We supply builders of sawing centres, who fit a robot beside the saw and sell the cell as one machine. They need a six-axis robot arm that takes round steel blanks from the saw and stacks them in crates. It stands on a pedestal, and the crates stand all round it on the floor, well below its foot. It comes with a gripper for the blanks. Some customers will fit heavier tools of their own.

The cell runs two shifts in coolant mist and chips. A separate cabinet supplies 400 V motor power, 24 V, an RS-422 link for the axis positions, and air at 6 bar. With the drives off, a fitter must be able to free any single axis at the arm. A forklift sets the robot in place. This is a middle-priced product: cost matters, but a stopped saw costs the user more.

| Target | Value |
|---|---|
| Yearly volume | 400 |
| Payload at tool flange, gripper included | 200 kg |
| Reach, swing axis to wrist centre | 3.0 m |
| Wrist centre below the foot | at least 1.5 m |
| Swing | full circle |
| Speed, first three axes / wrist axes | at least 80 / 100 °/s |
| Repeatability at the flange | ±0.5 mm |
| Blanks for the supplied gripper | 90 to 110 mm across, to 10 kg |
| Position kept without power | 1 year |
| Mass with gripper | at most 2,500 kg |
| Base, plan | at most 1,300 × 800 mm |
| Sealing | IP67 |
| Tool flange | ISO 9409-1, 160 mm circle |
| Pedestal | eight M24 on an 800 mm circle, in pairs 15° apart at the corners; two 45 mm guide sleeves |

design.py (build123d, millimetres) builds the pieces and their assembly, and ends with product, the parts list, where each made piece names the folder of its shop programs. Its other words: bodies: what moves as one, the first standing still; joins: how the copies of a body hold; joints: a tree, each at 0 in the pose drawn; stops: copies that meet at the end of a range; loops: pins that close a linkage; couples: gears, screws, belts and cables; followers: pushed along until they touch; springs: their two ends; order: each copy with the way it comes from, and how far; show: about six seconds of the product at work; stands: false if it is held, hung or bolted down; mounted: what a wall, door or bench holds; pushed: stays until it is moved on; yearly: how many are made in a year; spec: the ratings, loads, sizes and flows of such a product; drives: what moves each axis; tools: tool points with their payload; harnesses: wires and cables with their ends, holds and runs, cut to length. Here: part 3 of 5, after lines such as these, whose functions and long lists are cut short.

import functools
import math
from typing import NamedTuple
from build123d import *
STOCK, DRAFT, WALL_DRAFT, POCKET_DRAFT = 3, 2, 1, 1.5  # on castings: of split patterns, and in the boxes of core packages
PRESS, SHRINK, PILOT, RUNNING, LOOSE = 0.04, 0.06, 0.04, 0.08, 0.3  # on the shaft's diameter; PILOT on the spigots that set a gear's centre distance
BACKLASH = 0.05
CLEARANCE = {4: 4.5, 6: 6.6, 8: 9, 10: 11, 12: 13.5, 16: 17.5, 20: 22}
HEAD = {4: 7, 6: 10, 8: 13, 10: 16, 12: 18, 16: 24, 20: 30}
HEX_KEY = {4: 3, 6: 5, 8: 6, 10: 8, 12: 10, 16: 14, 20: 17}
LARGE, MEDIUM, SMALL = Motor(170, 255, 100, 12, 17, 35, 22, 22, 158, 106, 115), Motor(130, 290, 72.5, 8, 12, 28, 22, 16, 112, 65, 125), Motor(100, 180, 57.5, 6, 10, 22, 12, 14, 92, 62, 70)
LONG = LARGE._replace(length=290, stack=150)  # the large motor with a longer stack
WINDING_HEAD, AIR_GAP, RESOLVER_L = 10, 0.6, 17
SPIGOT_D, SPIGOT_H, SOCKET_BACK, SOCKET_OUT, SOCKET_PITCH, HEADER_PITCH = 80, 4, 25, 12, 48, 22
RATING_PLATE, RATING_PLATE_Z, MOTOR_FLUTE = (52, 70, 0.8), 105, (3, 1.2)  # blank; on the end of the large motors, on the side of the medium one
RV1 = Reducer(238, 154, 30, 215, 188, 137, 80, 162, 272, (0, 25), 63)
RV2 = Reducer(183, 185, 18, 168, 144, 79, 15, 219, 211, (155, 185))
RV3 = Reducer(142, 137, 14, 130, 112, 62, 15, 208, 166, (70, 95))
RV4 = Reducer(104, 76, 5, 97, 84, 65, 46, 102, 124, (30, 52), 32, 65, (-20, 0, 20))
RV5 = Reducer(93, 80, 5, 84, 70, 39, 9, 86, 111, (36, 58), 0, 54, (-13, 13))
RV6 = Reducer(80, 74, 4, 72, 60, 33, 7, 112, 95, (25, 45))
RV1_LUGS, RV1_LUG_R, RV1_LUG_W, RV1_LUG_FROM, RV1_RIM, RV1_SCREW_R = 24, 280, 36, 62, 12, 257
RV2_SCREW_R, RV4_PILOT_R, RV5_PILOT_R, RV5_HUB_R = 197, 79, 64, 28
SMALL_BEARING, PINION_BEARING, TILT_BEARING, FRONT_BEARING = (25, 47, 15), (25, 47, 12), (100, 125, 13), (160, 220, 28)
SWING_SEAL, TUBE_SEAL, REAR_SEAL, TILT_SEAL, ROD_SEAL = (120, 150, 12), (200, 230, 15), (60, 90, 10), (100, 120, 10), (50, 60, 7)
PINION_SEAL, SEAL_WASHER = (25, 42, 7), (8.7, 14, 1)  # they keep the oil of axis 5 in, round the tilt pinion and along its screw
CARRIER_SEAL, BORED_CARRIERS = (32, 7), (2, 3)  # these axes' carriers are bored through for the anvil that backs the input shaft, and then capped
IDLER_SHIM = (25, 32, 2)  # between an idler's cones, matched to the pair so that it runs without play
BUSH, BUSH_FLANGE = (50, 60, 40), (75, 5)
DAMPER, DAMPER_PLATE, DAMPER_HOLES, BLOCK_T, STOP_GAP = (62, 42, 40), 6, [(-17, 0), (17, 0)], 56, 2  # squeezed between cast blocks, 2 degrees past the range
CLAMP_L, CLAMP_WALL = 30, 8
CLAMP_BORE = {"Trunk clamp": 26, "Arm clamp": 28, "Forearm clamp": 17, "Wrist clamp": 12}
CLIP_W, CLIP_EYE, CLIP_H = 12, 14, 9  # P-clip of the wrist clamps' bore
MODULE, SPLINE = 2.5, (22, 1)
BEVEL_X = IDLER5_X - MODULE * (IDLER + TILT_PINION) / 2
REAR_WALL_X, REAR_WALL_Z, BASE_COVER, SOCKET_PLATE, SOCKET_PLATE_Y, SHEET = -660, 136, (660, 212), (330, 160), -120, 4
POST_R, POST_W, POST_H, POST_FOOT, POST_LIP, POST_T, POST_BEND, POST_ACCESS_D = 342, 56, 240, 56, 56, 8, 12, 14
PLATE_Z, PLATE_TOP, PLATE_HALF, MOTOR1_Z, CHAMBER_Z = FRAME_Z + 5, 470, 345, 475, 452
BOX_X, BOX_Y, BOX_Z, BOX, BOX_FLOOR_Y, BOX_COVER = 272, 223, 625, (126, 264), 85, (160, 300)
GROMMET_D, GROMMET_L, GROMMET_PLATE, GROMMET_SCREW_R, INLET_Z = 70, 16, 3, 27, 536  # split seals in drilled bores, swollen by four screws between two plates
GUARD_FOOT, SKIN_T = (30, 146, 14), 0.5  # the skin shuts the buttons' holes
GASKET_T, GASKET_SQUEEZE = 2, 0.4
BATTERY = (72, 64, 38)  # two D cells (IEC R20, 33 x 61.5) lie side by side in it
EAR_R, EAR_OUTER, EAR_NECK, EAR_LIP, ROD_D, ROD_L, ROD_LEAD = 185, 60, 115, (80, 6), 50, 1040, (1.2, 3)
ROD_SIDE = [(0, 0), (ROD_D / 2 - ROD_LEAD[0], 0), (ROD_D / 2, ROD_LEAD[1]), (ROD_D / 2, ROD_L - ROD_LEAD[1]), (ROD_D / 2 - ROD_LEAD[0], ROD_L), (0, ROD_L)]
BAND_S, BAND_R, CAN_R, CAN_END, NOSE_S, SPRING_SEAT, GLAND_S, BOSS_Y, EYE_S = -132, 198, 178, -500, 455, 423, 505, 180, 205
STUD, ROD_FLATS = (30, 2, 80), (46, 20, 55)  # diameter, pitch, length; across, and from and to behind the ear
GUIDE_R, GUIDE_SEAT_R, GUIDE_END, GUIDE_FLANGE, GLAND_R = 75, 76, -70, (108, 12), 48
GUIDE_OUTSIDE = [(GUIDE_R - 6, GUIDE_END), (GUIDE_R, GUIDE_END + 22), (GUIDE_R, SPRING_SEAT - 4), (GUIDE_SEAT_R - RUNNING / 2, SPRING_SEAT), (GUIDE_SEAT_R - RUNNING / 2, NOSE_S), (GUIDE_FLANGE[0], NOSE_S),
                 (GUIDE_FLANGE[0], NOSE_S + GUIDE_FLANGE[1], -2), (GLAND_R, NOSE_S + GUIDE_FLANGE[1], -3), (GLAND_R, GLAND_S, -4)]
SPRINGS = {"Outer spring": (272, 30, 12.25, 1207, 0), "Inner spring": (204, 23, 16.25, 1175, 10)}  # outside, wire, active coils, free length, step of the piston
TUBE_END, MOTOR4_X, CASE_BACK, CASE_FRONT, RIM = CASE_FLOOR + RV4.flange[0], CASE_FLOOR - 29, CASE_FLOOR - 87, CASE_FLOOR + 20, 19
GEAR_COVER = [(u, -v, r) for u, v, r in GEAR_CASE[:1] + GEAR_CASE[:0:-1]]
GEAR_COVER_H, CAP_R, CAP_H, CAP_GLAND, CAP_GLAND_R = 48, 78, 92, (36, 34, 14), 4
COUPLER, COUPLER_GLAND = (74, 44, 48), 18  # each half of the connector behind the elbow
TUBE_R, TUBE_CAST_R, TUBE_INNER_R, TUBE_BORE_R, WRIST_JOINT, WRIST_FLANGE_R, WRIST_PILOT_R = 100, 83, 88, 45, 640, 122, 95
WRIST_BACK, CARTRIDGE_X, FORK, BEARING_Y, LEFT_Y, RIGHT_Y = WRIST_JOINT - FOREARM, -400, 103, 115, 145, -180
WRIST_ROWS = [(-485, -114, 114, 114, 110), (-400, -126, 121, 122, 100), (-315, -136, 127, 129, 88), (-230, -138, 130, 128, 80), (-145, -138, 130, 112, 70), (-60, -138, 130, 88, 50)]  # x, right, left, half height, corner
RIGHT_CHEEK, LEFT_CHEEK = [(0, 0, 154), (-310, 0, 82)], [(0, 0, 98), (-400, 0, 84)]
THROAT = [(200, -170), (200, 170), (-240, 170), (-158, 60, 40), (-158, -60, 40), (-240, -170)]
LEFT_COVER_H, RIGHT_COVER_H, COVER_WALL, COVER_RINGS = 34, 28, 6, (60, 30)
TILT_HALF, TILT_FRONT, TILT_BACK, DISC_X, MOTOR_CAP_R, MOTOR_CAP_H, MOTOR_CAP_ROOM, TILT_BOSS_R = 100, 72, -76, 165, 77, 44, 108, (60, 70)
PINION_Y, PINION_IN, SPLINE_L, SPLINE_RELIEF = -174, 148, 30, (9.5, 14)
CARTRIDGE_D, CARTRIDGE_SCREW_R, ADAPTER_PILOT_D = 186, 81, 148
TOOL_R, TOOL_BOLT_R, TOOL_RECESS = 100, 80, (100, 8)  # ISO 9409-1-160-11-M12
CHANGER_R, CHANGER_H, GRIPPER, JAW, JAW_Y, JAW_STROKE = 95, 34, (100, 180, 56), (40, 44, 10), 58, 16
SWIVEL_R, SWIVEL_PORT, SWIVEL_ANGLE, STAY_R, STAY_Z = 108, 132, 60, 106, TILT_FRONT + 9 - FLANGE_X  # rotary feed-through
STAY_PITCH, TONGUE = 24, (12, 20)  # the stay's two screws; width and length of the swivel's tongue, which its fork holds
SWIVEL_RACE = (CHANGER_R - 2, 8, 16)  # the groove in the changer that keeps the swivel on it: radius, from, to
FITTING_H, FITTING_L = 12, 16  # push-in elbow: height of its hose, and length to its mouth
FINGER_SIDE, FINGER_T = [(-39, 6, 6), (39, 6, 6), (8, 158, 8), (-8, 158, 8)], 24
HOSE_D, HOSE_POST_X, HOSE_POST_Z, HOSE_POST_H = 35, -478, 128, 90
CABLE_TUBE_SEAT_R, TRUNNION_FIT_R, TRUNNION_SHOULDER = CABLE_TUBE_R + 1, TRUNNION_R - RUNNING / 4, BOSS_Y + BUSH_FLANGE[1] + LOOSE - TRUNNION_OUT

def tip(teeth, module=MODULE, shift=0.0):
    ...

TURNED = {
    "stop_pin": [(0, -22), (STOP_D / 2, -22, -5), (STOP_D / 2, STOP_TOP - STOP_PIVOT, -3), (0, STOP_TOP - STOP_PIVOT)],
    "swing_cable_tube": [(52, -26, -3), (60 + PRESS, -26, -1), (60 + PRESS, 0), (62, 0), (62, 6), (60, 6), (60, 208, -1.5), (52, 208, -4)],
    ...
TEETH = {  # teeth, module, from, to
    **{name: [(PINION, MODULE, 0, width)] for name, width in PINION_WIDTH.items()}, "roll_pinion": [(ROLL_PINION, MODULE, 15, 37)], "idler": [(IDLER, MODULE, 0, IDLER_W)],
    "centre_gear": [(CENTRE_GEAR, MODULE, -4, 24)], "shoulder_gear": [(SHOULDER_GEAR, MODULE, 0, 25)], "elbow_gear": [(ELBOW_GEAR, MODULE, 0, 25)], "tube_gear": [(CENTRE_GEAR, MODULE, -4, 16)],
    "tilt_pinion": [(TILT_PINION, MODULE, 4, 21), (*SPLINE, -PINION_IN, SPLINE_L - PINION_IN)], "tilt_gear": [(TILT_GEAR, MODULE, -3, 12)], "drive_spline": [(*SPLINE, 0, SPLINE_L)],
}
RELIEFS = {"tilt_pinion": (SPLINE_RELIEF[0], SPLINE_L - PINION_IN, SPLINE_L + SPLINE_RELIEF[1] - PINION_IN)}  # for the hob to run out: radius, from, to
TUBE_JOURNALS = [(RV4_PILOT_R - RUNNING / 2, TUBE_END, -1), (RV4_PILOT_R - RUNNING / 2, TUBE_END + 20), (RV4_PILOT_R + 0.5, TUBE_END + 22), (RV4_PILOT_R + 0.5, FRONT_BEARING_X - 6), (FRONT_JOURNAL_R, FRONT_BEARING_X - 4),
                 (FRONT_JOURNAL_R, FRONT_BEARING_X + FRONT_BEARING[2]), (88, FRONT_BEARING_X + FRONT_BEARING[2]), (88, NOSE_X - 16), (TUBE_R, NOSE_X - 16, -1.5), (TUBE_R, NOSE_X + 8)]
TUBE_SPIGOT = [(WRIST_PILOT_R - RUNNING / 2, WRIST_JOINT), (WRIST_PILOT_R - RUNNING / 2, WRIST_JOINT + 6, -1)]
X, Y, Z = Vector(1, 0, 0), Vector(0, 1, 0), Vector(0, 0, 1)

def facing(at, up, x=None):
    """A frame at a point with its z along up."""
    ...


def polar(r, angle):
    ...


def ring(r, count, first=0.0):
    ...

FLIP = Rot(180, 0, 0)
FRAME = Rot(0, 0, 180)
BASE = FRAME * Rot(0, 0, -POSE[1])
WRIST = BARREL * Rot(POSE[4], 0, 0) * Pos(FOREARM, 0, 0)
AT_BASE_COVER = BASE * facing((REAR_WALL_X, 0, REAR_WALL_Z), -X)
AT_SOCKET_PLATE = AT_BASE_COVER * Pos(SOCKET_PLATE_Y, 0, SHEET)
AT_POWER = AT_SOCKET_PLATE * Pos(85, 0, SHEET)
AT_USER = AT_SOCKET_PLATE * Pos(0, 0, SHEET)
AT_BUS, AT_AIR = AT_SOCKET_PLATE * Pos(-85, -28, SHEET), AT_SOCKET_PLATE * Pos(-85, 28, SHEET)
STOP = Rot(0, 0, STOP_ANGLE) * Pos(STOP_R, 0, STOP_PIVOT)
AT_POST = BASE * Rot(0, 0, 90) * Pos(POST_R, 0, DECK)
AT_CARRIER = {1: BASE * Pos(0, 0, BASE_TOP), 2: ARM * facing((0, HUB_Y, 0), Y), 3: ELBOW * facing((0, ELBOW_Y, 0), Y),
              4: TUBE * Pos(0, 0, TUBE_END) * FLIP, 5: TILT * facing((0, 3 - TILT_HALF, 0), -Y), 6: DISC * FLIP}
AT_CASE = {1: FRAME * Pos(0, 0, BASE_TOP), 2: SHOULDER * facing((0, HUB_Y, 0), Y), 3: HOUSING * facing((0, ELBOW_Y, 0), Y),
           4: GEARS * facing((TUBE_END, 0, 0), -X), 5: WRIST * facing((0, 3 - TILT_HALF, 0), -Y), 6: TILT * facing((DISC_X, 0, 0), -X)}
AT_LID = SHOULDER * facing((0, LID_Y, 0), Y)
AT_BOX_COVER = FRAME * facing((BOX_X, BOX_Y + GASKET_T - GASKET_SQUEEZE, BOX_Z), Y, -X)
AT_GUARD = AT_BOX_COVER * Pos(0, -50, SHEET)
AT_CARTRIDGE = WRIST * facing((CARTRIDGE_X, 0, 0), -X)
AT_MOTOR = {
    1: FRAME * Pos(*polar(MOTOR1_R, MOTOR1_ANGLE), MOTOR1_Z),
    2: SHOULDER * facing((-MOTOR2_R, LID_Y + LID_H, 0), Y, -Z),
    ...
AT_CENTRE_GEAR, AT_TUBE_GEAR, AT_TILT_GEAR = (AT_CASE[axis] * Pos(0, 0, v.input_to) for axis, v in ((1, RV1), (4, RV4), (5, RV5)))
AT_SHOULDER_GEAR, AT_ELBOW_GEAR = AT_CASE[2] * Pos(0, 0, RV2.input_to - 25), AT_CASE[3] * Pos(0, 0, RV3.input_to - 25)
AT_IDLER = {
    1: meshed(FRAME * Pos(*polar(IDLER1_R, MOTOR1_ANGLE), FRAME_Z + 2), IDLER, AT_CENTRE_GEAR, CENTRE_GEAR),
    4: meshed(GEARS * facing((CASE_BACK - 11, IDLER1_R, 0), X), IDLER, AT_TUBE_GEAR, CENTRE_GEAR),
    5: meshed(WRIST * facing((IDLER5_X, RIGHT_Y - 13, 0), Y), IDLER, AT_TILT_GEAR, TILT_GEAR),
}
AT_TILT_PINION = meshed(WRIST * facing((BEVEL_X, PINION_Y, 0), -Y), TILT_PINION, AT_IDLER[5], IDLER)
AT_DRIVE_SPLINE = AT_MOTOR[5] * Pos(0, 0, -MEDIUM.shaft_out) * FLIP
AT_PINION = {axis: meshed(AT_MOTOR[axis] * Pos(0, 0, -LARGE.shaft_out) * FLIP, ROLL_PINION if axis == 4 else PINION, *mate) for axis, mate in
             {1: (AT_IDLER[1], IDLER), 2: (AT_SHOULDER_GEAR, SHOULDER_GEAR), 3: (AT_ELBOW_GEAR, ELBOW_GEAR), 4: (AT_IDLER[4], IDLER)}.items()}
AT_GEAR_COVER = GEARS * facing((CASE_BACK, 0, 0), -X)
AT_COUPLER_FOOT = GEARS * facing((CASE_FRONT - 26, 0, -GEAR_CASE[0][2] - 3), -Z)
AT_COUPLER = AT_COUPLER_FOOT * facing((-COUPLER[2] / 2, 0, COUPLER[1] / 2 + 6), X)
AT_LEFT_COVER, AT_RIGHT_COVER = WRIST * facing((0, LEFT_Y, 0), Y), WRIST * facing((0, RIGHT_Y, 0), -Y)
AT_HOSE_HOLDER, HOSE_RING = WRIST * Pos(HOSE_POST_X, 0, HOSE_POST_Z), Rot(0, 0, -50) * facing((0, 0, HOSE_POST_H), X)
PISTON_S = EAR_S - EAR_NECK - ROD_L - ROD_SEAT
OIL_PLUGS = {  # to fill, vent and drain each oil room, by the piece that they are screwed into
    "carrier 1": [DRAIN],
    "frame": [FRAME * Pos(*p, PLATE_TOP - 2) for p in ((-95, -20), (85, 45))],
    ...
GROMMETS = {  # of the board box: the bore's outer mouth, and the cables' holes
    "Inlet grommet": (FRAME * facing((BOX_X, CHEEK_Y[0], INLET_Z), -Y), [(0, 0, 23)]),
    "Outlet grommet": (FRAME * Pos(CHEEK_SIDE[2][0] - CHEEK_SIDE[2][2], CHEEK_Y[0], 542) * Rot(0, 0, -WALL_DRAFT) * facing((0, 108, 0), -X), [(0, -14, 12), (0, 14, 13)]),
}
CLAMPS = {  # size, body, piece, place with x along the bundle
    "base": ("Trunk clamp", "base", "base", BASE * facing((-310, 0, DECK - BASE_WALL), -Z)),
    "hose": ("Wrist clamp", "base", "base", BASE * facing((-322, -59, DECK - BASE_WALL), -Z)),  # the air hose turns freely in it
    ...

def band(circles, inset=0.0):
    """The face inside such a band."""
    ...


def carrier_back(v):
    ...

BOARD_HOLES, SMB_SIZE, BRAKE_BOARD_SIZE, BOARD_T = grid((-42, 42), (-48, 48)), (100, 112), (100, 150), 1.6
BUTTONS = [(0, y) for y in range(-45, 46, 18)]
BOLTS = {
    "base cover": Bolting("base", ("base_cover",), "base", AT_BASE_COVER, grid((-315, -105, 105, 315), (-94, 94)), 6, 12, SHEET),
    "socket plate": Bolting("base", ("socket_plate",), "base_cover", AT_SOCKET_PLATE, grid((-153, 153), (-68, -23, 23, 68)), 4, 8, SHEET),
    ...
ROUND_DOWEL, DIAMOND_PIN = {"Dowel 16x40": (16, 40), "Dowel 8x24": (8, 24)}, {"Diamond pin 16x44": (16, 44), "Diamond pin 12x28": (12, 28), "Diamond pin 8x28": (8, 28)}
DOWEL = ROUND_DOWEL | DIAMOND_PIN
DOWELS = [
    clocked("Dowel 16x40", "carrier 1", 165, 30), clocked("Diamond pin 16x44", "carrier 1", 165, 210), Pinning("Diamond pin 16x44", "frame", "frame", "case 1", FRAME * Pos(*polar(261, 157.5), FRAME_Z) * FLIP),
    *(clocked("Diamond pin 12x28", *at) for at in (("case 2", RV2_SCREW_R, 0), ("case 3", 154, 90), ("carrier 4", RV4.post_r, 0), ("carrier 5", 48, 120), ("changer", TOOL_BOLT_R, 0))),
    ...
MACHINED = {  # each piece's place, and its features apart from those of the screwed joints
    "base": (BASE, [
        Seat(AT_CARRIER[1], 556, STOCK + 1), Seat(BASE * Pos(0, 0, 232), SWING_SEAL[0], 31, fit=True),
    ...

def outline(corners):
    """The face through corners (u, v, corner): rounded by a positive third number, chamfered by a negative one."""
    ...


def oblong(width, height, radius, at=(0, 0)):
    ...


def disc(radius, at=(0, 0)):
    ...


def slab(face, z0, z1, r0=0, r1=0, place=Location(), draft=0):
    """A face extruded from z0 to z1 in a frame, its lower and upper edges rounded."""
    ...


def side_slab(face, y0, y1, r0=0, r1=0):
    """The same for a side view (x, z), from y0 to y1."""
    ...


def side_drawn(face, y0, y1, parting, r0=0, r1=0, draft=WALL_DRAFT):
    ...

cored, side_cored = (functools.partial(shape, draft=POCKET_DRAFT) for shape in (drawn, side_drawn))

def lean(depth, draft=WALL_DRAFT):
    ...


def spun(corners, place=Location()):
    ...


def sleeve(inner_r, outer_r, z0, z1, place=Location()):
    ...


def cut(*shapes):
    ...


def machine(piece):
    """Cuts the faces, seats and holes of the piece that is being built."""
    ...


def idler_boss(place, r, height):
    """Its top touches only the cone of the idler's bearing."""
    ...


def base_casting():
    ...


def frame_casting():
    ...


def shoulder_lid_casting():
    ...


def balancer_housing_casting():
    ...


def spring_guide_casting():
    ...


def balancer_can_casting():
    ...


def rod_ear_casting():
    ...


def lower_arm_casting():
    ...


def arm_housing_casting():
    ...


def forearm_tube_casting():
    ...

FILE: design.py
@functools.cache
def wrist_housing_casting():
    axis = facing((0, 0, 0), X, Z)
    room = [(0, WRIST_BACK - 10), (WRIST_PILOT_R - STOCK, WRIST_BACK - 10), (WRIST_PILOT_R - STOCK, WRIST_BACK + 8), (97, WRIST_BACK + 14), (97, CARTRIDGE_X - STOCK), (68, CARTRIDGE_X - STOCK), (68, CARTRIDGE_X + 26), (100, CARTRIDGE_X + 34, 14), (104, -250, 40), (72, -172, 24), (0, -172)]
    with BuildPart() as part:
        loft([Plane.YZ.offset(x) * oblong(y1 - y0, 2 * half, r, ((y0 + y1) / 2, 0)) for x, y0, y1, half, r in WRIST_ROWS])
        add(spun([(0, WRIST_BACK - STOCK), (WRIST_FLANGE_R, WRIST_BACK - STOCK), (WRIST_FLANGE_R, WRIST_BACK + 34, 12), (108, WRIST_BACK + 52), (0, WRIST_BACK + 52)], axis))
        add(side_drawn(band(RIGHT_CHEEK, lean(RIGHT_Y + 60)), RIGHT_Y - STOCK, -60, -60))
        add(side_drawn(band(LEFT_CHEEK, lean(50 - LEFT_Y)), 50, LEFT_Y + STOCK, 50))
        add(slab(disc(22, (HOSE_POST_X, 0)), 100, 128, 0, 2))
        cut(side_drawn(outline(THROAT), -FORK, FORK, 0, 6, 6))
        cut(spun(room, axis))
        cut(side_cored(band(RIGHT_CHEEK, RIM), RIGHT_Y - STOCK, -TILT_HALF - RV5.flange[0], RIGHT_Y - STOCK, 0, 3))
        cut(side_cored(band(LEFT_CHEEK, RIM), BEARING_Y + TILT_BEARING[2] + 1, LEFT_Y + STOCK, LEFT_Y + STOCK), side_cored(band([(-135, 0, 50), (-400, 0, 56)]), 122, LEFT_Y, LEFT_Y, 5))
        cut(side_cored(oblong(49, 66, 20, (-430, 0)), 70, 130, 130), side_cored(oblong(60, 40, 12, (-410, 0)), 106, 130, 130))  # cable way
        add([idler_boss(WRIST.inverse() * AT_IDLER[5], 24, 30), side_slab(disc(32, (BEVEL_X, 0)), PINION_Y, -130)])
        cut(side_slab(disc(TILT_SEAL[1] / 2 - STOCK), 0, 200), side_slab(disc(RV5.r - STOCK), -200, 0), side_slab(disc(PINION_SEAL[1] / 2 - STOCK, (BEVEL_X, 0)), -200, -80))
    return part.part


@functools.cache
def tilt_housing_casting():
    axis = facing((0, 0, 0), X, Z)
    with BuildPart() as part:
        add(spun([(0, TILT_BACK - STOCK), (MOTOR_CAP_R, TILT_BACK - STOCK), (81, 40, 8), (RV6.flange_r, 44, 3), (RV6.flange_r, TILT_FRONT + STOCK), (0, TILT_FRONT + STOCK)], axis))
        add([side_slab(disc(TILT_BOSS_R[0]), 0, TILT_HALF + STOCK), side_slab(disc(TILT_BOSS_R[1]), -TILT_HALF - STOCK, -10)])
        cut(slab(oblong(110, 110, 24), -100, 100, place=axis), side_slab(disc(28), 0, 120))
    return part.part


def dished_cover(circles, height, radius):
    """A cover with a rounded crown, hollow inside its rim."""
    add(slab(band(circles), -STOCK, height, 0, radius, draft=DRAFT))
    cut(slab(band(circles, RIM), -STOCK - 1, height - COVER_WALL, 0, min(radius, height - COVER_WALL) / 2, draft=DRAFT))


@functools.cache
def left_wrist_cover_casting():
    with BuildPart() as part:
        dished_cover(LEFT_CHEEK, LEFT_COVER_H, 24)
        cut(*(spun([(r - 6, 1), (r - 2, -1.5), (r + 2, -1.5), (r + 6, 1)], Pos(x, y, LEFT_COVER_H)) for (x, y, _), r in zip(LEFT_CHEEK, COVER_RINGS)))
    return part.part


@functools.cache
def right_wrist_cover_casting():
    with BuildPart() as part:
        dished_cover(RIGHT_CHEEK, RIGHT_COVER_H, 12)
        for plug in OIL_PLUGS["right_wrist_cover"]:
            add(slab(disc(16), -14, 0, 3, 0, AT_RIGHT_COVER.inverse() * plug))
    return part.part


@functools.cache
def gear_cover_casting():
    with BuildPart() as part:
        add(slab(band(GEAR_COVER), -STOCK, 15, 0, 3, draft=DRAFT))
        add(slab(band(GEAR_COVER, RIM), 14, GEAR_COVER_H, 0, 16, draft=DRAFT))
        cut(slab(band(GEAR_COVER, RIM + 8), -STOCK - 1, GEAR_COVER_H - 16, 0, 8, draft=DRAFT))
        add(slab(disc(CAP_R + 25), GEAR_COVER_H - 1, GEAR_COVER_H + STOCK, draft=DRAFT))
        add(sleeve(0, 56, 12 - STOCK, GEAR_COVER_H - 10))
        for b in (BOLTS["cable cap"], BOLTS["cap clamp"]):  # keep the screws out of the oil
            add([slab(disc(9, p), -24, -15, 2, 0, AT_GEAR_COVER.inverse() * b.face) for p in b.points])
        cut(sleeve(0, 38, 0, 60))
    return part.part


@functools.cache
def cable_cap_casting():
    with BuildPart() as part:
        add(spun([(0, -STOCK), (CAP_R, -STOCK), (CAP_R - 6, CAP_H, 24), (0, CAP_H)]))
        for angle in range(45, 360, 90):
            add(slab(oblong(36, 24, 11, (CAP_R + 5, 0)), -STOCK, 10, 0, 2, Rot(0, 0, angle), DRAFT))
        cut(spun([(0, -10), (CAP_R - COVER_WALL, -10), (CAP_R - 6 - COVER_WALL, CAP_H - COVER_WALL, 18), (0, CAP_H - COVER_WALL)]))
        add(slab(oblong(CAP_GLAND[0] + 18, CAP_GLAND[2] + 6, 4, (0, CAP_R - 5)), -STOCK, CAP_GLAND[1] + 8, 0, 2, draft=DRAFT))
    return part.part


@functools.cache
def motor_cap_casting():
    with BuildPart() as part:
        add(spun([(0, -STOCK), (MOTOR_CAP_R, -STOCK), (MOTOR_CAP_R - 2, MOTOR_CAP_H, 10), (0, MOTOR_CAP_H)]))
        cut(slab(oblong(MOTOR_CAP_ROOM, MOTOR_CAP_ROOM, 32), -10, MOTOR_CAP_H - COVER_WALL, 0, 4))
    return part.part


# ---- Made pieces
def finished(piece, blank):
    with BuildPart() as part:
        add(blank)
        machine(piece)
    return part.part


def toothed(teeth, module, shift=0.0):
    """The outline of a spur gear with 20 degree involute teeth, one of them on +x."""
    alpha = math.radians(20)
    base, root, top = module * teeth / 2 * math.cos(alpha), module * (teeth / 2 - 1.25 + shift), tip(teeth, module, shift)
    half = (math.pi / 2 + 2 * shift * math.tan(alpha) - BACKLASH) / teeth + math.tan(alpha) - alpha
    first, last = (math.sqrt(max(r / base, 1) ** 2 - 1) for r in (root, top))
    flank = [(base * math.hypot(1, t), math.degrees(half - t + math.atan(t))) for t in (first + (last - first) * k / 4 for k in range(5))]
    edges = []
    for k in range(teeth):
        middle, step = 360 * k / teeth, 360 / teeth
        up, down = ([Vector(polar(r, middle + side * angle)) for r, angle in flank] for side in (-1, 1))
        feet = [polar(root, middle + angle) for angle in (-flank[0][1], flank[0][1], step / 2, step - flank[0][1])]
        edges += [Edge.make_spline(up), Edge.make_three_point_arc(up[-1], polar(top, middle), down[-1]), Edge.make_spline(down), Edge.make_three_point_arc(*feet[1:])]
        if root < base:
            edges += [Edge.make_line(feet[0], up[0]), Edge.make_line(down[0], feet[1])]
    return Wire(edges)


def turned(piece):
    """A piece from the lathe, with its teeth and holes."""
    with BuildPart() as part:
        revolve(Plane.XZ * outline(TURNED[piece]), Axis.Z)
        if piece in RELIEFS:
            r, z0, z1 = RELIEFS[piece]
            cut(sleeve(r, 2 * r, z0, z1))
        for teeth, module, z0, z1 in TEETH.get(piece, []):
            hub = tip(teeth, module) - 2.27 * module
            cut(sleeve(hub, 2 * hub, z0, z1))
            extrude(Pos(0, 0, z0) * Face(toothed(teeth, module), [Wire.make_circle(hub)]), z1 - z0, dir=Z)
        if piece in MACHINED:
            machine(piece)
    return part.part


def make_base():
    return finished("base", base_casting())


def make_frame():
    return finished("frame", frame_casting())


def make_shoulder_lid():
    return finished("shoulder_lid", shoulder_lid_casting())


def make_balancer_housing():
    return finished("balancer_housing", balancer_housing_casting())


def make_balancer_can():
    return finished("balancer_can", balancer_can_casting())


def make_rod_ear():
    return finished("rod_ear", rod_ear_casting())


def make_lower_arm():
    return finished("lower_arm", lower_arm_casting())


def make_arm_housing():
    return finished("arm_housing", arm_housing_casting())


def make_gear_cover():
    return finished("gear_cover", gear_cover_casting())


def make_cable_cap():
    with BuildPart() as part:
        add(cable_cap_casting())
        cut(side_slab(oblong(CAP_GLAND[0], 2 * CAP_GLAND[1], CAP_GLAND_R), 0, 2 * CAP_R))
        machine("cable_cap")
    return part.part


def make_wrist_housing():
    return finished("wrist_housing", wrist_housing_casting())


def make_tilt_housing():
    return finished("tilt_housing", tilt_housing_casting())


def make_left_wrist_cover():
    return finished("left_wrist_cover", left_wrist_cover_casting())


def make_right_wrist_cover():
    return finished("right_wrist_cover", right_wrist_cover_casting())


def make_motor_cap():
    return finished("motor_cap", motor_cap_casting())


def make_stop_pin():
    return turned("stop_pin")


def make_swing_cable_tube():
    return turned("swing_cable_tube")


def make_forearm_cable_tube():
    return turned("forearm_cable_tube")


def make_idler_pin():
    return turned("idler_pin")


def make_trunnion_pin():
    return turned("trunnion_pin")


def make_ear_pin():
    return turned("ear_pin")


def make_piston():
    return turned("piston")


def make_motor_pinion():
    return turned("motor_pinion")


def make_elbow_pinion():
    return turned("elbow_pinion")


def make_roll_pinion():
    return turned("roll_pinion")


def make_idler():
    return turned("idler")


def make_centre_gear():
    return turned("centre_gear")


def make_shoulder_gear():
    return turned("shoulder_gear")


def make_elbow_gear():
    return turned("elbow_gear")


def make_drive_spline():
    return turned("drive_spline")


def make_tube_gear():
    return turned("tube_gear")


def make_tilt_pinion():
    return turned("tilt_pinion")


def make_tilt_gear():
    return turned("tilt_gear")


def make_tilt_trunnion():
    return turned("tilt_trunnion")


def make_reducer_adapter():
    return turned("reducer_adapter")


def make_turning_disc():
    return turned("turning_disc")


def make_forearm_tube():
    with BuildPart() as part:
        add(forearm_tube_casting())
        revolve(Plane.XZ * outline([(0, TUBE_END), *TUBE_JOURNALS, (130, TUBE_JOURNALS[-1][1]), (130, WRIST_JOINT), *TUBE_SPIGOT, (0, TUBE_SPIGOT[-1][1])]), Axis.Z, mode=Mode.INTERSECT)
        machine("forearm_tube")
    return part.part


def make_spring_guide():
    """It carries the rod in two bushes, and is the mandrel of the inner spring."""
    with BuildPart() as part:
        add(spring_guide_casting())
        revolve(Plane.XZ * outline([(0, GUIDE_END), *GUIDE_OUTSIDE, (0, GLAND_S)]), Axis.Z, mode=Mode.INTERSECT)
        machine("spring_guide")
    return part.part


def make_piston_rod():
    across, near, far = ROD_FLATS
    with BuildPart() as part:
        revolve(Plane.XZ * outline(ROD_SIDE), Axis.Z)
        with Locations((0, 0, ROD_L - (near + far) / 2)), PolarLocations(across / 2, 2):
            Box(ROD_D, ROD_D, far - near, align=(Align.MIN, Align.CENTER, Align.CENTER), mode=Mode.SUBTRACT)
        machine("piston_rod")
    return part.part


def make_base_cover():
    with BuildPart() as part:
        with BuildSketch():
            RectangleRounded(*BASE_COVER, 8)
            with Locations((SOCKET_PLATE_Y, 0)):
                RectangleRounded(SOCKET_PLATE[0] - 48, SOCKET_PLATE[1] - 28, 10, mode=Mode.SUBTRACT)
        extrude(amount=SHEET)
        machine("base_cover")
    return part.part


def make_socket_plate():
    with BuildPart() as part:
        with BuildSketch():
            RectangleRounded(*SOCKET_PLATE, 8)
            with Locations(*[tuple((AT_SOCKET_PLATE.inverse() * p).position)[:2] for p in (AT_POWER, AT_USER)]):
                RectangleRounded(46, 90, 4, mode=Mode.SUBTRACT)
        extrude(amount=SHEET)
        machine("socket_plate")
    return part.part


def make_box_cover():
    with BuildPart() as part:
        with BuildSketch():
            RectangleRounded(*BOX_COVER, 12)
            with Locations(tuple((AT_BOX_COVER.inverse() * AT_GUARD).position)[:2]), Locations(*BUTTONS):
                Circle(7, mode=Mode.SUBTRACT)
        extrude(amount=SHEET)
        machine("box_cover")
    return part.part


def make_box_gasket():
    with BuildPart() as part:
        with BuildSketch():
            RectangleRounded(*BOX_COVER, 12)
            RectangleRounded(*BOX, 10, mode=Mode.SUBTRACT)
            with Locations(*BOLTS["box cover"].points):
                Circle(CLEARANCE[6] / 2, mode=Mode.SUBTRACT)
        extrude(amount=GASKET_T)
    return part.part


def make_calibration_post():
    t, r = POST_T, POST_BEND
    side = [(-POST_FOOT, 0), (0, 0, r + t), (0, POST_H, r + t), (-POST_LIP, POST_H), (-POST_LIP, POST_H - t), (-t, POST_H - t, r), (-t, t, r), (-POST_FOOT, t)]
    with BuildPart() as part:
        extrude(Plane.XZ * outline(side), POST_W / 2, both=True)
        with Locations(*[(*p, POST_H) for p in BOLTS["post"].points]):
            Cylinder(POST_ACCESS_D / 2, 3 * t, mode=Mode.SUBTRACT)  # for the screwdriver
        machine("calibration_post")
    return part.part


def make_button_guard():
    with BuildPart() as part:
        add(slab(oblong(*GUARD_FOOT), 0, BOLTS["guard"].grip - SKIN_T))
        add(slab(oblong(58, 122, 24), 0, 8, 0, 3))
        with Locations(*BUTTONS):
            Cylinder(7.5, 30, mode=Mode.SUBTRACT)
        machine("button_guard")
    return part.part


def make_button_skin():
    with BuildPart() as part:
        extrude(oblong(*GUARD_FOOT), SKIN_T)
        machine("button_skin")
    return part.part


def board(size):
    with BuildPart() as part:
        with BuildSketch():
            Rectangle(*size)
            with Locations(*BOARD_HOLES):
                Circle(4.3 / 2, mode=Mode.SUBTRACT)
        extrude(amount=BOARD_T)
    return part.part


def make_measurement_board():
    return board(SMB_SIZE)


def make_brake_board():
    return board(BRAKE_BOARD_SIZE)


def make_finger():
    with BuildPart() as part:
        extrude(band(FINGER_SIDE), FINGER_T)
        machine("finger")
    return part.part


# ---- Bought pieces
def tube(inner_r, outer_r, z0, z1):
    with BuildPart() as part:
        add(sleeve(inner_r, outer_r, z0, z1))
    return part.part


def coil(name):
    """The room that a spring takes as fitted; its ends are closed and ground, and the inner one is wound left-handed"""
    outer, wire, _, _, step = SPRINGS[name]
    return tube(outer / 2 - wire, outer / 2, 0, SPRING_SEAT - PISTON_S - step)


def hexagon(across):
    with BuildSketch() as sketch:
        RegularPolygon(across / 2, 6, major_radius=False)
    return sketch.sketch


@functools.cache
def cap_screw(d, length):
    with BuildPart() as part:
        revolve(Plane.XZ * outline([(0, -length), (d / 2, -length, -0.6), (d / 2, 0), (HEAD[d] / 2, 0), (HEAD[d] / 2, d, -d / 10), (0, d)]), Axis.Z)
        cut(slab(hexagon(HEX_KEY[d]), 0.45 * d, d))
    return part.part


def set_screw(length):
    with BuildPart() as part:
        add(sleeve(0, 5, -length, 0))
        cut(slab(hexagon(5), -5, 0))
    return part.part


@functools.cache
def diamond_pin(d, length):
    """Its lower half is pressed in; the upper half is relieved to two lands, which look along y."""
    shank, head, land, waist = (d + PRESS / 2) / 2, (d - PILOT) / 2, d / 16, 0.35 * d
    with BuildPart() as part:
        revolve(Plane.XZ * outline([(0, 0), (shank, 0, -0.5), (shank, length / 2), (head, length / 2), (head, length, -1), (0, length)]), Axis.Z)
        with BuildSketch(Plane.XY.offset(length / 2)):
            Circle(d)
            Polygon((waist, 0), (land, head), (-land, head), (-waist, 0), (-land, -head), (land, -head), align=None, mode=Mode.SUBTRACT)
            Rectangle(2 * land, 1.5 * d, mode=Mode.SUBTRACT)
        extrude(amount=length / 2, mode=Mode.SUBTRACT)
    return part.part


def bush(bore, outer, length):
    r0, r1 = (bore + RUNNING) / 2, (outer + PRESS) / 2
    with BuildPart() as part:
        revolve(Plane.XZ * outline([(r0, 0, -1), (r1, 0, -0.5), (r1, length, -0.5), (r0, length, -1)]), Axis.Z)
    return part.part


def grease_nipple():
    with BuildPart() as part:
        extrude(hexagon(7), 3)
        add(spun([(0, -5), (3, -5), (3, 3), (2.2, 5), (2.2, 7), (3.2, 8.5), (2, 11), (0, 11)]))
    return part.part


def flanged_bush():
    (bore, outer, length), (flange, t) = BUSH, BUSH_FLANGE
    with BuildPart() as part:
        add([sleeve((bore + RUNNING) / 2, (outer + PRESS) / 2, t - length, 0), sleeve((bore + RUNNING) / 2, flange / 2, 0, t)])
    return part.part


def oil_plug():
    with BuildPart() as part:
        revolve(Plane.XZ * outline([(0, -12), (8, -12, -1), (8, 0), (10.5, 0), (10.5, 4.5, -0.5), (0, 4.5)]), Axis.Z)
        cut(slab(hexagon(8), -3, 5))
    return part.part


def spacer():
    with BuildPart() as part:
        extrude(hexagon(7), 10)
        add(sleeve(0, 2, -6, 0))
        cut(sleeve(0, 2, 3, 10))
    return part.part


def threaded_hexagon(across, d, height):
    with BuildPart() as part:
        extrude(hexagon(across) - disc(d / 2), height)
    return part.part


def grommet(name):
    """The rubber of a compression seal. It is pushed in lightly, 19 long; its plates then squeeze it by 16 %, which swells it against the bore and the cables."""
    with BuildPart() as part:
        add(sleeve(0, GROMMET_D / 2 + 0.4, -GROMMET_L, 0))
        cut(*(sleeve(0, d / 2, -GROMMET_L, 0, Pos(x, y)) for x, y, d in [*GROMMETS[name][1], *((*p, 5) for p in ring(GROMMET_SCREW_R, 4, 45))]))
    return part.part


def grommet_clamp(name):
    """Its two split plates and four screws, drawn as one; the outer plate is the flange that stops on the wall"""
    back = -GROMMET_L - GROMMET_PLATE
    with BuildPart() as part:
        add([slab(disc(GROMMET_D / 2 + 5), 0, GROMMET_PLATE, 0, 1), slab(disc(GROMMET_D / 2 - 0.5), back, -GROMMET_L, 1)])
        for p in ring(GROMMET_SCREW_R, 4, 45):
            add([sleeve(0, 2.5, back, 0, Pos(*p)), slab(hexagon(8), GROMMET_PLATE, GROMMET_PLATE + 3.5, place=Pos(*p))])
        cut(*(sleeve(0, d / 2 + 3, back, GROMMET_PLATE, Pos(x, y)) for x, y, d in GROMMETS[name][1]))
    return part.part


def cap_gland():
    width, height, depth = CAP_GLAND
    bore = CLAMP_BORE["Forearm clamp"]
    with BuildPart() as part:
        extrude(outline([(x * (width + 0.6) / 2, y * (height + 0.6) / 2, *[CAP_GLAND_R] * (y < 0)) for x, y in ((1, 1), (-1, 1), (-1, -1), (1, -1))]), depth / 2, both=True)
        with Locations((0, (height - bore) / 2 - CLAMP_WALL)):
            Cylinder(bore / 2, depth, mode=Mode.SUBTRACT)
    return part.part


def damper():
    with BuildPart() as part:
        add(slab(oblong(*DAMPER[:2], 5), 0, DAMPER[2], 0, 3))
        with Locations(*[(*p, DAMPER[2]) for p in DAMPER_HOLES]):
            CounterBoreHole(CLEARANCE[6] / 2, HEAD[6] / 2 + 0.5, DAMPER[2] - DAMPER_PLATE)
    return part.part


@functools.cache
def ball_bearing(size):
    """The inner ring, with its balls drawn as one bead, and the grooved outer ring"""
    r0, r1, width = size[0] / 2, size[1] / 2, size[2]
    middle, wall, ball_r = (r0 + r1) / 2, 0.3 * (r1 - r0), 0.3 * min(r1 - r0, width)
    with BuildPart() as inner:
        add(sleeve(r0, r0 + wall, 0, width))
        with Locations((0, 0, width / 2)):
            Torus(middle, ball_r - 0.03)
    with BuildPart() as outer:
        add(sleeve(r1 - wall, r1, 0, width))
        with Locations((0, 0, width / 2)):
            Torus(middle, ball_r, mode=Mode.SUBTRACT)
    return inner.part, outer.part


@functools.cache
def roller_bearing(size):
    """A spherical roller bearing about its middle: the inner ring, with its rollers drawn as one belt, and the outer ring with its two seals"""
    r0, r1, half = (v / 2 for v in size)
    wall = 0.2 * (r1 - r0)

    def belt(r, z):
        with BuildPart() as part:
            Sphere(r)
            Box(2 * r1, 2 * r1, 2 * z, mode=Mode.INTERSECT)
        return part.part

    with BuildPart() as inner:
        add([belt(r1 - wall - 0.03, half - 3), sleeve(0, r0 + wall, -half, half)])
        cut(sleeve(0, r0, -half, half))
    with BuildPart() as outer:
        add(sleeve(r0 + wall + 0.5, r1, -half, half))
        cut(belt(r1 - wall, half - 2))
    return inner.part, outer.part


@functools.cache
def taper_bearing(size):
    """The cone, with its rollers, and the cup."""
    r0, r1, width = size[0] / 2, size[1] / 2, size[2]
    race = r0 + 0.62 * (r1 - r0)
    with BuildPart() as cone:
        revolve(Plane.XZ * outline([(r0, 0), (r0 + 0.35 * (r1 - r0), 0), (race - 0.05, 0.15 * width), (race - 0.05, 0.85 * width), (r0 + 0.35 * (r1 - r0), width), (r0, width)]), Axis.Z)
    return cone.part, tube(race, r1, 0, width)


@functools.cache
def lip_seal(size):
    r0, r1, width = size[0] / 2, size[1] / 2, size[2]
    with BuildPart() as part:
        revolve(Plane.XZ * outline([(r0 + 1, 0), (r1, 0), (r1, width), (r1 - 2, width), (r1 - 2, 2), (r0 + 3, 2), (r0 + 3, 0.8 * width), (r0 - 0.3, 0.8 * width), (r0 - 0.3, 0.6 * width)]), Axis.Z)
    return part.part


def end_cap(d, width):
    with BuildPart() as part:
        revolve(Plane.XZ * outline([(0, 0), (d / 2, 0), (d / 2, width, -0.5), (d / 2 - 2, width), (d / 2 - 2, 2), (0, 2)]), Axis.Z)
    return part.part


@functools.cache
def clamp(size):
    r = CLAMP_BORE[size] / 2
    with BuildPart() as part:
        extrude(oblong(CLAMP_L, 2 * r + 38, 4), 7)
        add(slab(outline([(-r - 5, 0), (r + 5, 0), (r + 5, 2 * r + CLAMP_WALL + 5, r), (-r - 5, 2 * r + CLAMP_WALL + 5, r)]), -CLAMP_L / 2, CLAMP_L / 2, place=facing((0, 0, 0), X)))
        cut(sleeve(0, r, -CLAMP_L, CLAMP_L, facing((0, 0, r + CLAMP_WALL), X)))
        with Locations((0, r + 12), (0, -r - 12)):
            Cylinder(CLEARANCE[6] / 2, 20, mode=Mode.SUBTRACT)
    return part.part


def p_clip():
    r, eye = CLAMP_BORE["Wrist clamp"] / 2, facing((CLIP_EYE, 0, CLIP_H), Y)
    with BuildPart() as part:
        extrude(oblong(CLIP_EYE + 7, CLIP_W, 2, ((CLIP_EYE - 7) / 2, 0)), BOLTS["clip"].grip)
        add(sleeve(r, r + 2.5, -CLIP_W / 2, CLIP_W / 2, eye))
        Cylinder(CLEARANCE[6] / 2, 10, mode=Mode.SUBTRACT)
    return part.part


def motor_sockets(m):
    """The mouths of a motor's power and signal sockets: on the side of the large and small motors, on the end of the medium one."""
    if m is SMALL:
        return [facing((m.side / 2 + 3, 0, TILT_FRONT - 3 + side * HEADER_PITCH / 2), X) for side in (1, -1)]
    if m is MEDIUM:
        return [Pos(0, side * SOCKET_PITCH / 2, m.length + SOCKET_OUT) for side in (1, -1)]
    return [facing((m.side / 2 + SOCKET_OUT, side * SOCKET_PITCH / 2, m.length - SOCKET_BACK), X) for side in (1, -1)]

@functools.cache
def motor(m):
    """The parts of a servo motor."""
    room, split, shaft, yoke, core = 0.43 * m.side, m.length - 0.27 * m.side, m.shaft_d / 2, m.stator_d / 2, m.rotor_d / 2
    winding = (m.flange + 6, m.flange + 6 + m.stack + 2 * WINDING_HEAD)
    stack, shield = (winding[0] + WINDING_HEAD, winding[1] - WINDING_HEAD), (winding[1] + 6, winding[1] + 6 + m.flange)
    tail = m.length - 8
    resolver = (tail - 2 - RESOLVER_L, tail - 2)
    cut_off = m.side - (m.bolt_r - HEAD[m.screw] / 2 - 2) * math.sqrt(2)
    octagon = outline([(x * m.side / 2, y * m.side / 2, -cut_off) for x, y in ((1, 1), (-1, 1), (-1, -1), (1, -1))])
    plate = slab(oblong(*RATING_PLATE[:2], 3), -1, RATING_PLATE[2])
    with BuildPart() as housing:
        extrude(oblong(m.side, m.side, m.side / 8.5), m.flange)
        add(slab(octagon, 0, split, 0, 1.5))
        add(spun([(0, -SPIGOT_H), ((SPIGOT_D - PILOT) / 2, -SPIGOT_H, -0.5), ((SPIGOT_D - PILOT) / 2, 0), (0, 0)]))
        if m is SMALL:
            add([slab(oblong(24, 14, 2), -4, 0, place=mouth) for mouth in motor_sockets(m)])
        else:
            with PolarLocations(m.side / 2, 4), Locations(*[(0, side * (m.side / 2 - cut_off - 6), (m.flange + split) / 2) for side in (1, -1)]):
                Box(2 * MOTOR_FLUTE[1], MOTOR_FLUTE[0], split - m.flange - 24, mode=Mode.SUBTRACT)
        if m is MEDIUM:
            add(Rot(0, 0, -45) * facing(((m.side - cut_off) / math.sqrt(2), 0, RATING_PLATE_Z), X) * plate)
        cut(sleeve(0, yoke, m.flange, shield[0]), sleeve(0, room, shield[1], split), sleeve(0, 2 * shaft, 0, split), sleeve(0, shaft + 0.5, -10, 0), sleeve(41, 45, 0, 2.4))
        with Locations(*ring(m.bolt_r, 4, 45)):
            Cylinder(CLEARANCE[m.screw] / 2, 2 * m.flange, mode=Mode.SUBTRACT)
    with BuildPart() as cover:
        add(slab(octagon, split, m.length, 1.5, 6))
        if m is not SMALL:
            add([sleeve(0, r, -SOCKET_OUT - 4, 0, mouth) for r, mouth in zip((20 if m is LONG else 14, 14), motor_sockets(m))])
        if m is MEDIUM:  # tongue for a cable tie
            add([slab(oblong(4, width, 1, (m.side / 2 - 2.5, 0)), m.length + z0, m.length + z1) for width, z0, z1 in ((10, -8, 20), (18, 20, 24))])
        if m.side == LARGE.side:
            add(Pos(0, 0, m.length) * Rot(0, 0, 90) * plate)
        cut(sleeve(0, room, split, m.length - 5))
        for head in (Pos(*p, m.length) for p in ring(room - 8, 4, 45)):  # its own sunk screws
            cut(sleeve(4.25, 5, -3, 1, head), slab(hexagon(4), -2.5, 1, place=head))
    with BuildPart() as rotor:
        revolve(Plane.XZ * outline([(0, 32 - m.shaft_out), (m.bore / 2, 32 - m.shaft_out), (m.bore / 2, -m.shaft_out), (shaft, -m.shaft_out), (shaft, stack[0]), (core, stack[0]),
                                    (core, stack[1]), (shaft, stack[1]), (shaft, tail), (0, tail)]), Axis.Z)
    with BuildPart() as stator:
        revolve(Plane.XZ * outline([(core + 3, winding[0], 4), (yoke - 3, winding[0], 4), (yoke - 3, stack[0]), (yoke, stack[0]), (yoke, stack[1]), (yoke - 3, stack[1]), (yoke - 3, winding[1], 4),
                                    (core + 3, winding[1], 4), (core + 3, stack[1]), (core + AIR_GAP, stack[1]), (core + AIR_GAP, stack[0]), (core + 3, stack[0])]), Axis.Z)
    return {"housing": housing.part, "cover": cover.part, "rotor": rotor.part, "stator": stator.part, "brake": tube(shaft + 0.3, room - 4, shield[1], resolver[0]),
            "resolver": tube(shaft + 0.3, 2 * shaft, *resolver), "bearing": tube(shaft + 0.03, 2 * shaft, 0, m.flange), "bearings": [Pos(), Pos(0, 0, shield[0])]}


def o_ring():
    with BuildPart() as part:
        Torus(43, 1.5)
    return part.part


@functools.cache
def reducer(axis):
    """The parts of a two-stage cycloidal reducer; its output face is z = 0. Pins and lobes are drawn clear of each other."""
    v = REDUCERS[axis]
    out, first, second, rear, planet0, planet1 = (round(f * v.length) for f in (0.40, 0.42, 0.55, 0.68, 0.87, 0.94))
    back, thick, width, throw, pin_r = carrier_back(v), second - first - 1, round(0.14 * v.length), v.r / 100, v.r / 40
    cam_r, pins_r, stations = min(0.28 * v.crank_r, 0.7 * (v.crank_r - v.input_r)), v.carrier_r + 2 * pin_r, ring(v.crank_r, 6)

    def posts(grow):
        with BuildSketch() as sketch, PolarLocations(0, 3, 60):
            if v.post_screws:
                SlotArc(Edge.make_three_point_arc(*(polar(v.post_r, angle) for angle in (v.post_screws[0], 0, v.post_screws[-1]))), HEAD[12] + 1 + 2 * grow)
            else:
                with Locations((v.crank_r, 0)):
                    Circle(cam_r - throw - 1 + grow)
        return sketch.sketch

    pillars, windows = posts(0), posts(throw + 1)
    with BuildPart() as case:
        add(sleeve(v.inner_r, v.r - PILOT / 2, v.case_from, v.length))
        add(sleeve(pins_r, v.inner_r, out, rear))
        with Locations(*[(*p, (out + rear) / 2) for p in ring(pins_r, 40, 4.5)]):
            Cylinder(pin_r, rear - out)
        if axis == 1:
            lug = slab(oblong(56, RV1_LUG_W, 7), RV1_LUG_FROM, v.length, 5)
            with PolarLocations(RV1_LUG_R - 28, RV1_LUGS, 180 / RV1_LUGS):
                add(lug)
            add(sleeve(v.inner_r, RV1_LUG_R + 1, v.length - RV1_RIM, v.length))
            cut(sleeve(RV1_LUG_R, RV1_LUG_R + 2, v.length - RV1_RIM, v.length))
            with Locations((0, 0, v.length)), PolarLocations(RV1_SCREW_R, RV1_LUGS):  # the carrier's screws go in through these
                Cylinder(HEAD[16] / 2 + 1, 2 * RV1_RIM, mode=Mode.SUBTRACT)
        else:
            add(sleeve(v.inner_r, v.flange_r, *v.flange))
        machine(f"case {axis}")
    with BuildPart() as carrier:
        add([sleeve(0, v.carrier_r - RUNNING / 2, 0, v.case_from), sleeve(0, v.carrier_r, v.case_from, out), sleeve(0, v.carrier_r, rear, back)])
        extrude(Pos(0, 0, out) * pillars, rear - out, dir=Z)
        if axis == 1:
            add(spun([(100, 0), (v.flange_r, 0), (v.flange_r, v.flange[1], 3), (100, v.flange[1])]))
        if axis == 4:
            add(sleeve(RV4_PILOT_R, v.carrier_r - RUNNING / 2, -4, 0))
            cut(sleeve(0, CABLE_TUBE_SEAT_R, 0, out))
        if axis == 5:
            pilot_r = RV5_PILOT_R - RUNNING / 2
            cut(spun([(pilot_r - 0.5, 0), (v.r, 0), (v.r, v.case_from), (pilot_r, v.case_from), (pilot_r, 0.5)]))
        if axis in BORED_CARRIERS:
            cut(spun([(0, 0), (CARRIER_SEAL[0] / 2 + 0.5, 0), (CARRIER_SEAL[0] / 2, 1), (CARRIER_SEAL[0] / 2, CARRIER_SEAL[1]), (0, CARRIER_SEAL[1])]))
        cut(sleeve(0, v.input_r + 0.1, 0 if axis in (1, *BORED_CARRIERS) else out - 2, v.length), *(sleeve(0, 0.6 * cam_r, out - 3, back, Pos(*p)) for p in stations[::2]))
        cut(sleeve(0, v.input_r + 3.1, rear + 2.9, back - 2.9))
        machine(f"carrier {axis}")
    with BuildPart() as lobed:
        with BuildSketch():
            with BuildLine():
                Spline(*[polar(pins_r - pin_r - 0.3 - throw * (2 + (-1) ** k), k * 360 / 78) for k in range(78)], periodic=True)
            make_face()
            Circle(v.input_r + throw + 1, mode=Mode.SUBTRACT)
            add(windows, mode=Mode.SUBTRACT)
            with Locations(*stations[::2]):
                Circle(cam_r, mode=Mode.SUBTRACT)
        extrude(amount=thick)
    with BuildPart() as crank:
        add([sleeve(0, 0.6 * cam_r, out - 3, planet1), sleeve(0, v.crank_r - v.input_r - 0.3, planet0, planet1)])
        add([sleeve(0, cam_r, z, z + thick, Pos(x, 0)) for x, z in ((throw, first), (-throw, second))])
    with BuildPart() as shaft:
        add(sleeve(v.hollow_r, v.input_r + (-RUNNING if v.hollow_r else PRESS if axis == 6 else SHRINK) / 2, out, v.input_to))
        if axis == 5:
            add(sleeve(0, RV5_HUB_R - RUNNING / 2, planet1 + 2, v.input_to))
        if axis != 6:  # that of axis 6 is carried by its motor, and slides in with it
            add(sleeve(v.input_r - 1, v.input_r + 3, rear + 3, back - 3))
        machine(f"input {axis}")
    return {"case": case.part, "carrier": carrier.part, "disc": lobed.part, "crank": crank.part, "input": shaft.part,
            "bearing": tube(v.carrier_r + 0.03, v.inner_r, 0, width), "seal": lip_seal((2 * v.carrier_r, 2 * v.inner_r, round(0.06 * v.length))), "seals": [Pos(0, 0, v.case_from)],
            "discs": [Pos(throw, 0, first), Pos(-throw, 0, second)], "cranks": [Pos(*p) for p in stations[::2]], "bearings": [Pos(0, 0, out - width), Pos(0, 0, rear)]}


@functools.cache
def bevel_box():
    """The parts of the right-angle cartridge of axis 5; its flange stands on z = 0, its output lies along x, and both shafts have splined bores. Teeth simplified."""
    depth = CARTRIDGE_X - BEVEL_X
    across, splined = facing((0, 0, depth), X), Face(toothed(*SPLINE, 0.05)) + disc(tip(*SPLINE) - 1.7 * SPLINE[1])
    with BuildPart() as housing:
        revolve(Plane.XZ * outline([(0, depth - 58), (62, depth - 58, 14), (62, 0), ((CARTRIDGE_D - RUNNING) / 2, 0, -0.8), ((CARTRIDGE_D - RUNNING) / 2, 16), (SPIGOT_D / 2, 16), (SPIGOT_D / 2, -10), (17.05, -10), (17.05, depth + 52), (53, depth + 52), (53, depth - 52, 8), (0, depth - 52)]), Axis.Z)
        cut(sleeve(0, 18.05, -70, 56, across))
        machine("bevel_housing")
    with BuildPart() as pinion:
        revolve(Plane.XZ * outline([(0, depth + 28), (18.5, depth + 28), (25.8, depth + 39), (22, depth + 42), (22, depth + 51.9), (17, depth + 51.9), (17, -8), (0, -8)]), Axis.Z)
        cut(slab(splined, 0, SPLINE_L + 6, place=AT_CARTRIDGE.inverse() * AT_DRIVE_SPLINE))
    with BuildPart() as wheel:
        add(spun([(0, -58), (18, -58), (18, 18.8), (28, 18.8), (39, 26.2), (34, 34), (18, 34), (18, 55), (0, 55)], across))
        cut(slab(splined, -PINION_IN, 0, place=AT_CARTRIDGE.inverse() * AT_TILT_PINION))
        machine("bevel_wheel")
    return housing.part, pinion.part, wheel.part


def coupler(foot):
    """One half of the connector behind the elbow; the mating face is z = 0."""
    with BuildPart() as part:
        add(slab(oblong(*COUPLER[:2], 6), 0, COUPLER[2], 0, 5))
        add(slab(hexagon(30), COUPLER[2], COUPLER[2] + COUPLER_GLAND))
        if foot:
            add(slab(oblong(36, 108, 6), 0, BOLTS["coupler"].grip, place=AT_COUPLER.inverse() * AT_COUPLER_FOOT))
            machine("elbow_socket")
    return part.part


def heavy_connector():
    """Bulkhead housing with the floor cable's hood on it."""
    with BuildPart() as part:
        extrude(oblong(52, 122, 5), 5)
        add(slab(oblong(44, 88, 4), -SHEET, 0))
        add(slab(oblong(48, 98, 5), 5, 30))
        add(slab(oblong(44, 94, 6), 30, 78, 0, 5))
        add(slab(hexagon(36), 78, 92))
        with Locations(*BOLTS["power socket"].points):
            Cylinder(CLEARANCE[4] / 2, 10, mode=Mode.SUBTRACT)
    return part.part


def round_connector(height):
    with BuildPart() as part:
        extrude(hexagon(28), 6)
        add([sleeve(0, 10, -12, 0), sleeve(0, 13, 6, height)])
    return part.part


def battery():
    with BuildPart() as part:
        extrude(oblong(100, BATTERY[1], 4), 3)
        add(slab(oblong(*BATTERY[:2], 4), 3, BATTERY[2], 0, 3))
        machine("battery")
    return part.part


def valve_unit():
    with BuildPart() as part:
        extrude(oblong(280, 76, 6), 8)
        add(slab(oblong(220, 76, 6), 8, 70))
        add(slab(oblong(84, 76, 8, (-68, 0)), 70, 150, 0, 7))
        add([slab(oblong(26, 70, 3, (x, 0)), 70, 130) for x in range(-4, 100, 32)])
        machine("valve_unit")
    return part.part


def hose_holder():
    with BuildPart() as part:
        add([sleeve(0, 6, -16, 0), slab(hexagon(24), 0, HOSE_POST_H - 20)])
        add(spun([(HOSE_D / 2, -15, 3), (HOSE_D / 2 + 14, -15, 8), (HOSE_D / 2 + 14, 15, 8), (HOSE_D / 2, 15, 3)], HOSE_RING))
    return part.part


def changer_master():
    with BuildPart() as part:
        add([slab(disc(CHANGER_R), 0, CHANGER_H, 0, 2), sleeve(0, (TOOL_RECESS[0] - RUNNING) / 2, -6, 0)])
        cut(sleeve(SWIVEL_RACE[0], CHANGER_R, *SWIVEL_RACE[1:]))
        machine("changer_master")
    return part.part


def swivel():
    with BuildPart() as part:
        add([slab(disc(SWIVEL_R), 2, CHANGER_H - 3, 1, 3), slab(oblong(50, 48, 6, (SWIVEL_PORT - 25, 0)), 2, CHANGER_H - 2)])
        add(slab(oblong(STAY_R - TOOL_R - 1, TONGUE[0], 1, ((STAY_R + TOOL_R + 1) / 2, 0)), 2 - TONGUE[1], 4, 0.8, 0, Rot(0, 0, -SWIVEL_ANGLE)))
        cut(sleeve(0, CHANGER_R + RUNNING / 2, 0, CHANGER_H))
        add(sleeve(SWIVEL_RACE[0] + LOOSE, CHANGER_R + 1, SWIVEL_RACE[1] + RUNNING / 2, SWIVEL_RACE[2] - RUNNING / 2))
    return part.part


def swivel_stay():
    with BuildPart() as part:
        add(slab(oblong(20, 30, 2, (STAY_R - 10, 0)), STAY_Z - 9, 0))
        cut(sleeve(0, RV6.flange_r, STAY_Z - 9, 0), sleeve(0, TOOL_R + 1, STAY_Z + STAY_PITCH + 9, 0), slab(oblong(30, TONGUE[0] + RUNNING, 1, (TOOL_R, 0)), -TONGUE[1], 0))
        machine("swivel_stay")
    return part.part


def air_elbow():
    mouth = facing((FITTING_L, 0, FITTING_H), X)
    with BuildPart() as part:
        extrude(hexagon(10), 4)
        add([sleeve(0, 3, -5, 0), slab(oblong(10, 10, 2), 4, FITTING_H + 5.5, 0, 1), sleeve(0, 4.8, -FITTING_L, 0, mouth)])
        cut(sleeve(0, 1.5, -5, FITTING_H + 1), sleeve(0, 2, -FITTING_L - 2, 0, mouth))
    return part.part


def changer_plate():
    return finished("changer_plate", slab(disc(CHANGER_R - 2), CHANGER_H, 2 * CHANGER_H, 2, 8))


def gripper_body():
    with BuildPart() as part:
        add(slab(oblong(*GRIPPER[:2], 6), 0, GRIPPER[2], 0, 3))
        add(slab(hexagon(14), -1, 5, place=facing((34, GRIPPER[1] / 2, 16), Y)))  # cap of the check valve at its closing port
        cut(*(slab(oblong(JAW[0] + 0.1, JAW[1] + JAW_STROKE, 1, (0, side * (JAW_Y - JAW_STROKE / 2))), GRIPPER[2] - 18, GRIPPER[2]) for side in (1, -1)))
        machine("gripper_body")
    return part.part


def jaw():
    with BuildPart() as part:
        add(slab(oblong(*JAW[:2], 2), -17.95, JAW[2]))
        add(slab(oblong(JAW[0], JAW[1] / 2, 2, (0, -JAW[1] / 4)), JAW[2], JAW[2] + 36))
        machine("jaw")
    return part.part


# ---- Copies
MOTORS = {1: LARGE, 2: LONG, 3: LARGE, 4: MEDIUM, 5: MEDIUM, 6: SMALL}
REDUCERS = {1: RV1, 2: RV2, 3: RV3, 4: RV4, 5: RV5, 6: RV6}


def screws(d, length):
    return [b.face * Pos(*p, b.grip) * cap_screw(d, length) for b in BOLTS.values() if (b.d, b.length) == (d, length) for p in b.points]


def motor_parts(m, part):
    return [AT_MOTOR[axis] * spot * motor(m)[part] for axis in MOTORS if MOTORS[axis] is m for spot in motor(m).get(part + "s", [Pos()])]


def reducer_parts(axis, part):
    place = AT_CARRIER[axis] if part in ("carrier", "disc", "crank") else AT_CASE[axis]
    return [place * spot * reducer(axis)[part] for spot in reducer(axis).get(part + "s", [Pos()])]


def dowels(size):
    d, length = DOWEL[size]
    return [pin.place * Pos(0, 0, -length / 2 - pin.sunk) * tube(0, d / 2, 0, length) for pin in DOWELS if pin.size == size]


def diamond_pins(size):
    """Each is turned with its relief toward the joint's round dowel, or else its pilot."""
    (d, length), centring, found = DOWEL[size], {pin.joint: pin.place for pin in DOWELS if pin.size in ROUND_DOWEL}, []
    for pin in (pin for pin in DOWELS if pin.size == size):
        centre = (pin.place.inverse() * centring.get(pin.joint, BOLTS[pin.joint].face)).position
        found.append(pin.place * Pos(0, 0, -length / 2 - pin.sunk) * Rot(0, 0, math.degrees(math.atan2(centre.Y, centre.X))) * diamond_pin(d, length))
    return found


def clamps(size):
    return [place * clamp(size) for own, _, _, place in CLAMPS.values() if own == size]


if __name__ == "__main__":
    assembly = Compound(children=[
        BASE * make_base(),  # Base-1
        AT_BASE_COVER * make_base_cover(),  # Base cover-1
        AT_SOCKET_PLATE * make_socket_plate(),  # Socket plate-1
        *[place * heavy_connector() for place in (AT_POWER, AT_USER)],  # Heavy connector
        AT_BUS * round_connector(60),  # Bus connector-1
        AT_AIR * round_connector(24),  # Air inlet-1
        *[place * Pos(0, 0, -SHEET - 6) * threaded_hexagon(24, 20, 6) for place in (AT_BUS, AT_AIR)],  # Bulkhead nut
        AT_POST * make_calibration_post(),  # Calibration post-1
        BASE * STOP * make_stop_pin(),  # Stop pin-1
        BASE * STOP * facing((-35, 0, 0), X) * tube(0, 8, 0, 70),  # Stop axle-1
        AT_CARRIER[1] * make_swing_cable_tube(),  # Swing cable tube-1
        *dowels("Dowel 16x40"),  # Dowel 16x40
        *dowels("Dowel 8x24"),  # Dowel 8x24
        *diamond_pins("Diamond pin 16x44"),  # Diamond pin 16x44
        *diamond_pins("Diamond pin 12x28"),  # Diamond pin 12x28
        *diamond_pins("Diamond pin 8x28"),  # Diamond pin 8x28
        AT_CENTRE_GEAR * make_centre_gear(),  # Centre gear-1
        *[place * make_idler() for place in AT_IDLER.values()],  # Idler
        *[place * make_idler_pin() for place in AT_IDLER.values()],  # Idler pin
        *[place * Pos(0, 0, SMALL_BEARING[2]) * tube(IDLER_SHIM[0] / 2 + 0.1, IDLER_SHIM[1] / 2, 0, IDLER_SHIM[2]) for place in AT_IDLER.values()],  # Idler shim
        *[AT_PINION[axis] * make_motor_pinion() for axis in (1, 2)],  # Motor pinion
        AT_PINION[3] * make_elbow_pinion(),  # Elbow pinion-1
        FRAME * make_frame(),  # Frame-1
        FRAME * Pos(0, 0, CHAMBER_Z + SWING_SEAL[2]) * FLIP * lip_seal(SWING_SEAL),  # Swing seal-1
        AT_SHOULDER_GEAR * make_shoulder_gear(),  # Shoulder gear-1
        *[AT_CARRIER[axis] * end_cap(*CARRIER_SEAL) for axis in BORED_CARRIERS],  # Carrier seal
        AT_LID * make_shoulder_lid(),  # Shoulder lid-1
        AT_BOX_COVER * make_box_cover(),  # Box cover-1
        AT_BOX_COVER * Pos(0, 0, -GASKET_T) * make_box_gasket(),  # Box gasket-1
        AT_GUARD * make_button_skin(),  # Button skin-1
        AT_GUARD * Pos(0, 0, SKIN_T) * make_button_guard(),  # Button guard-1
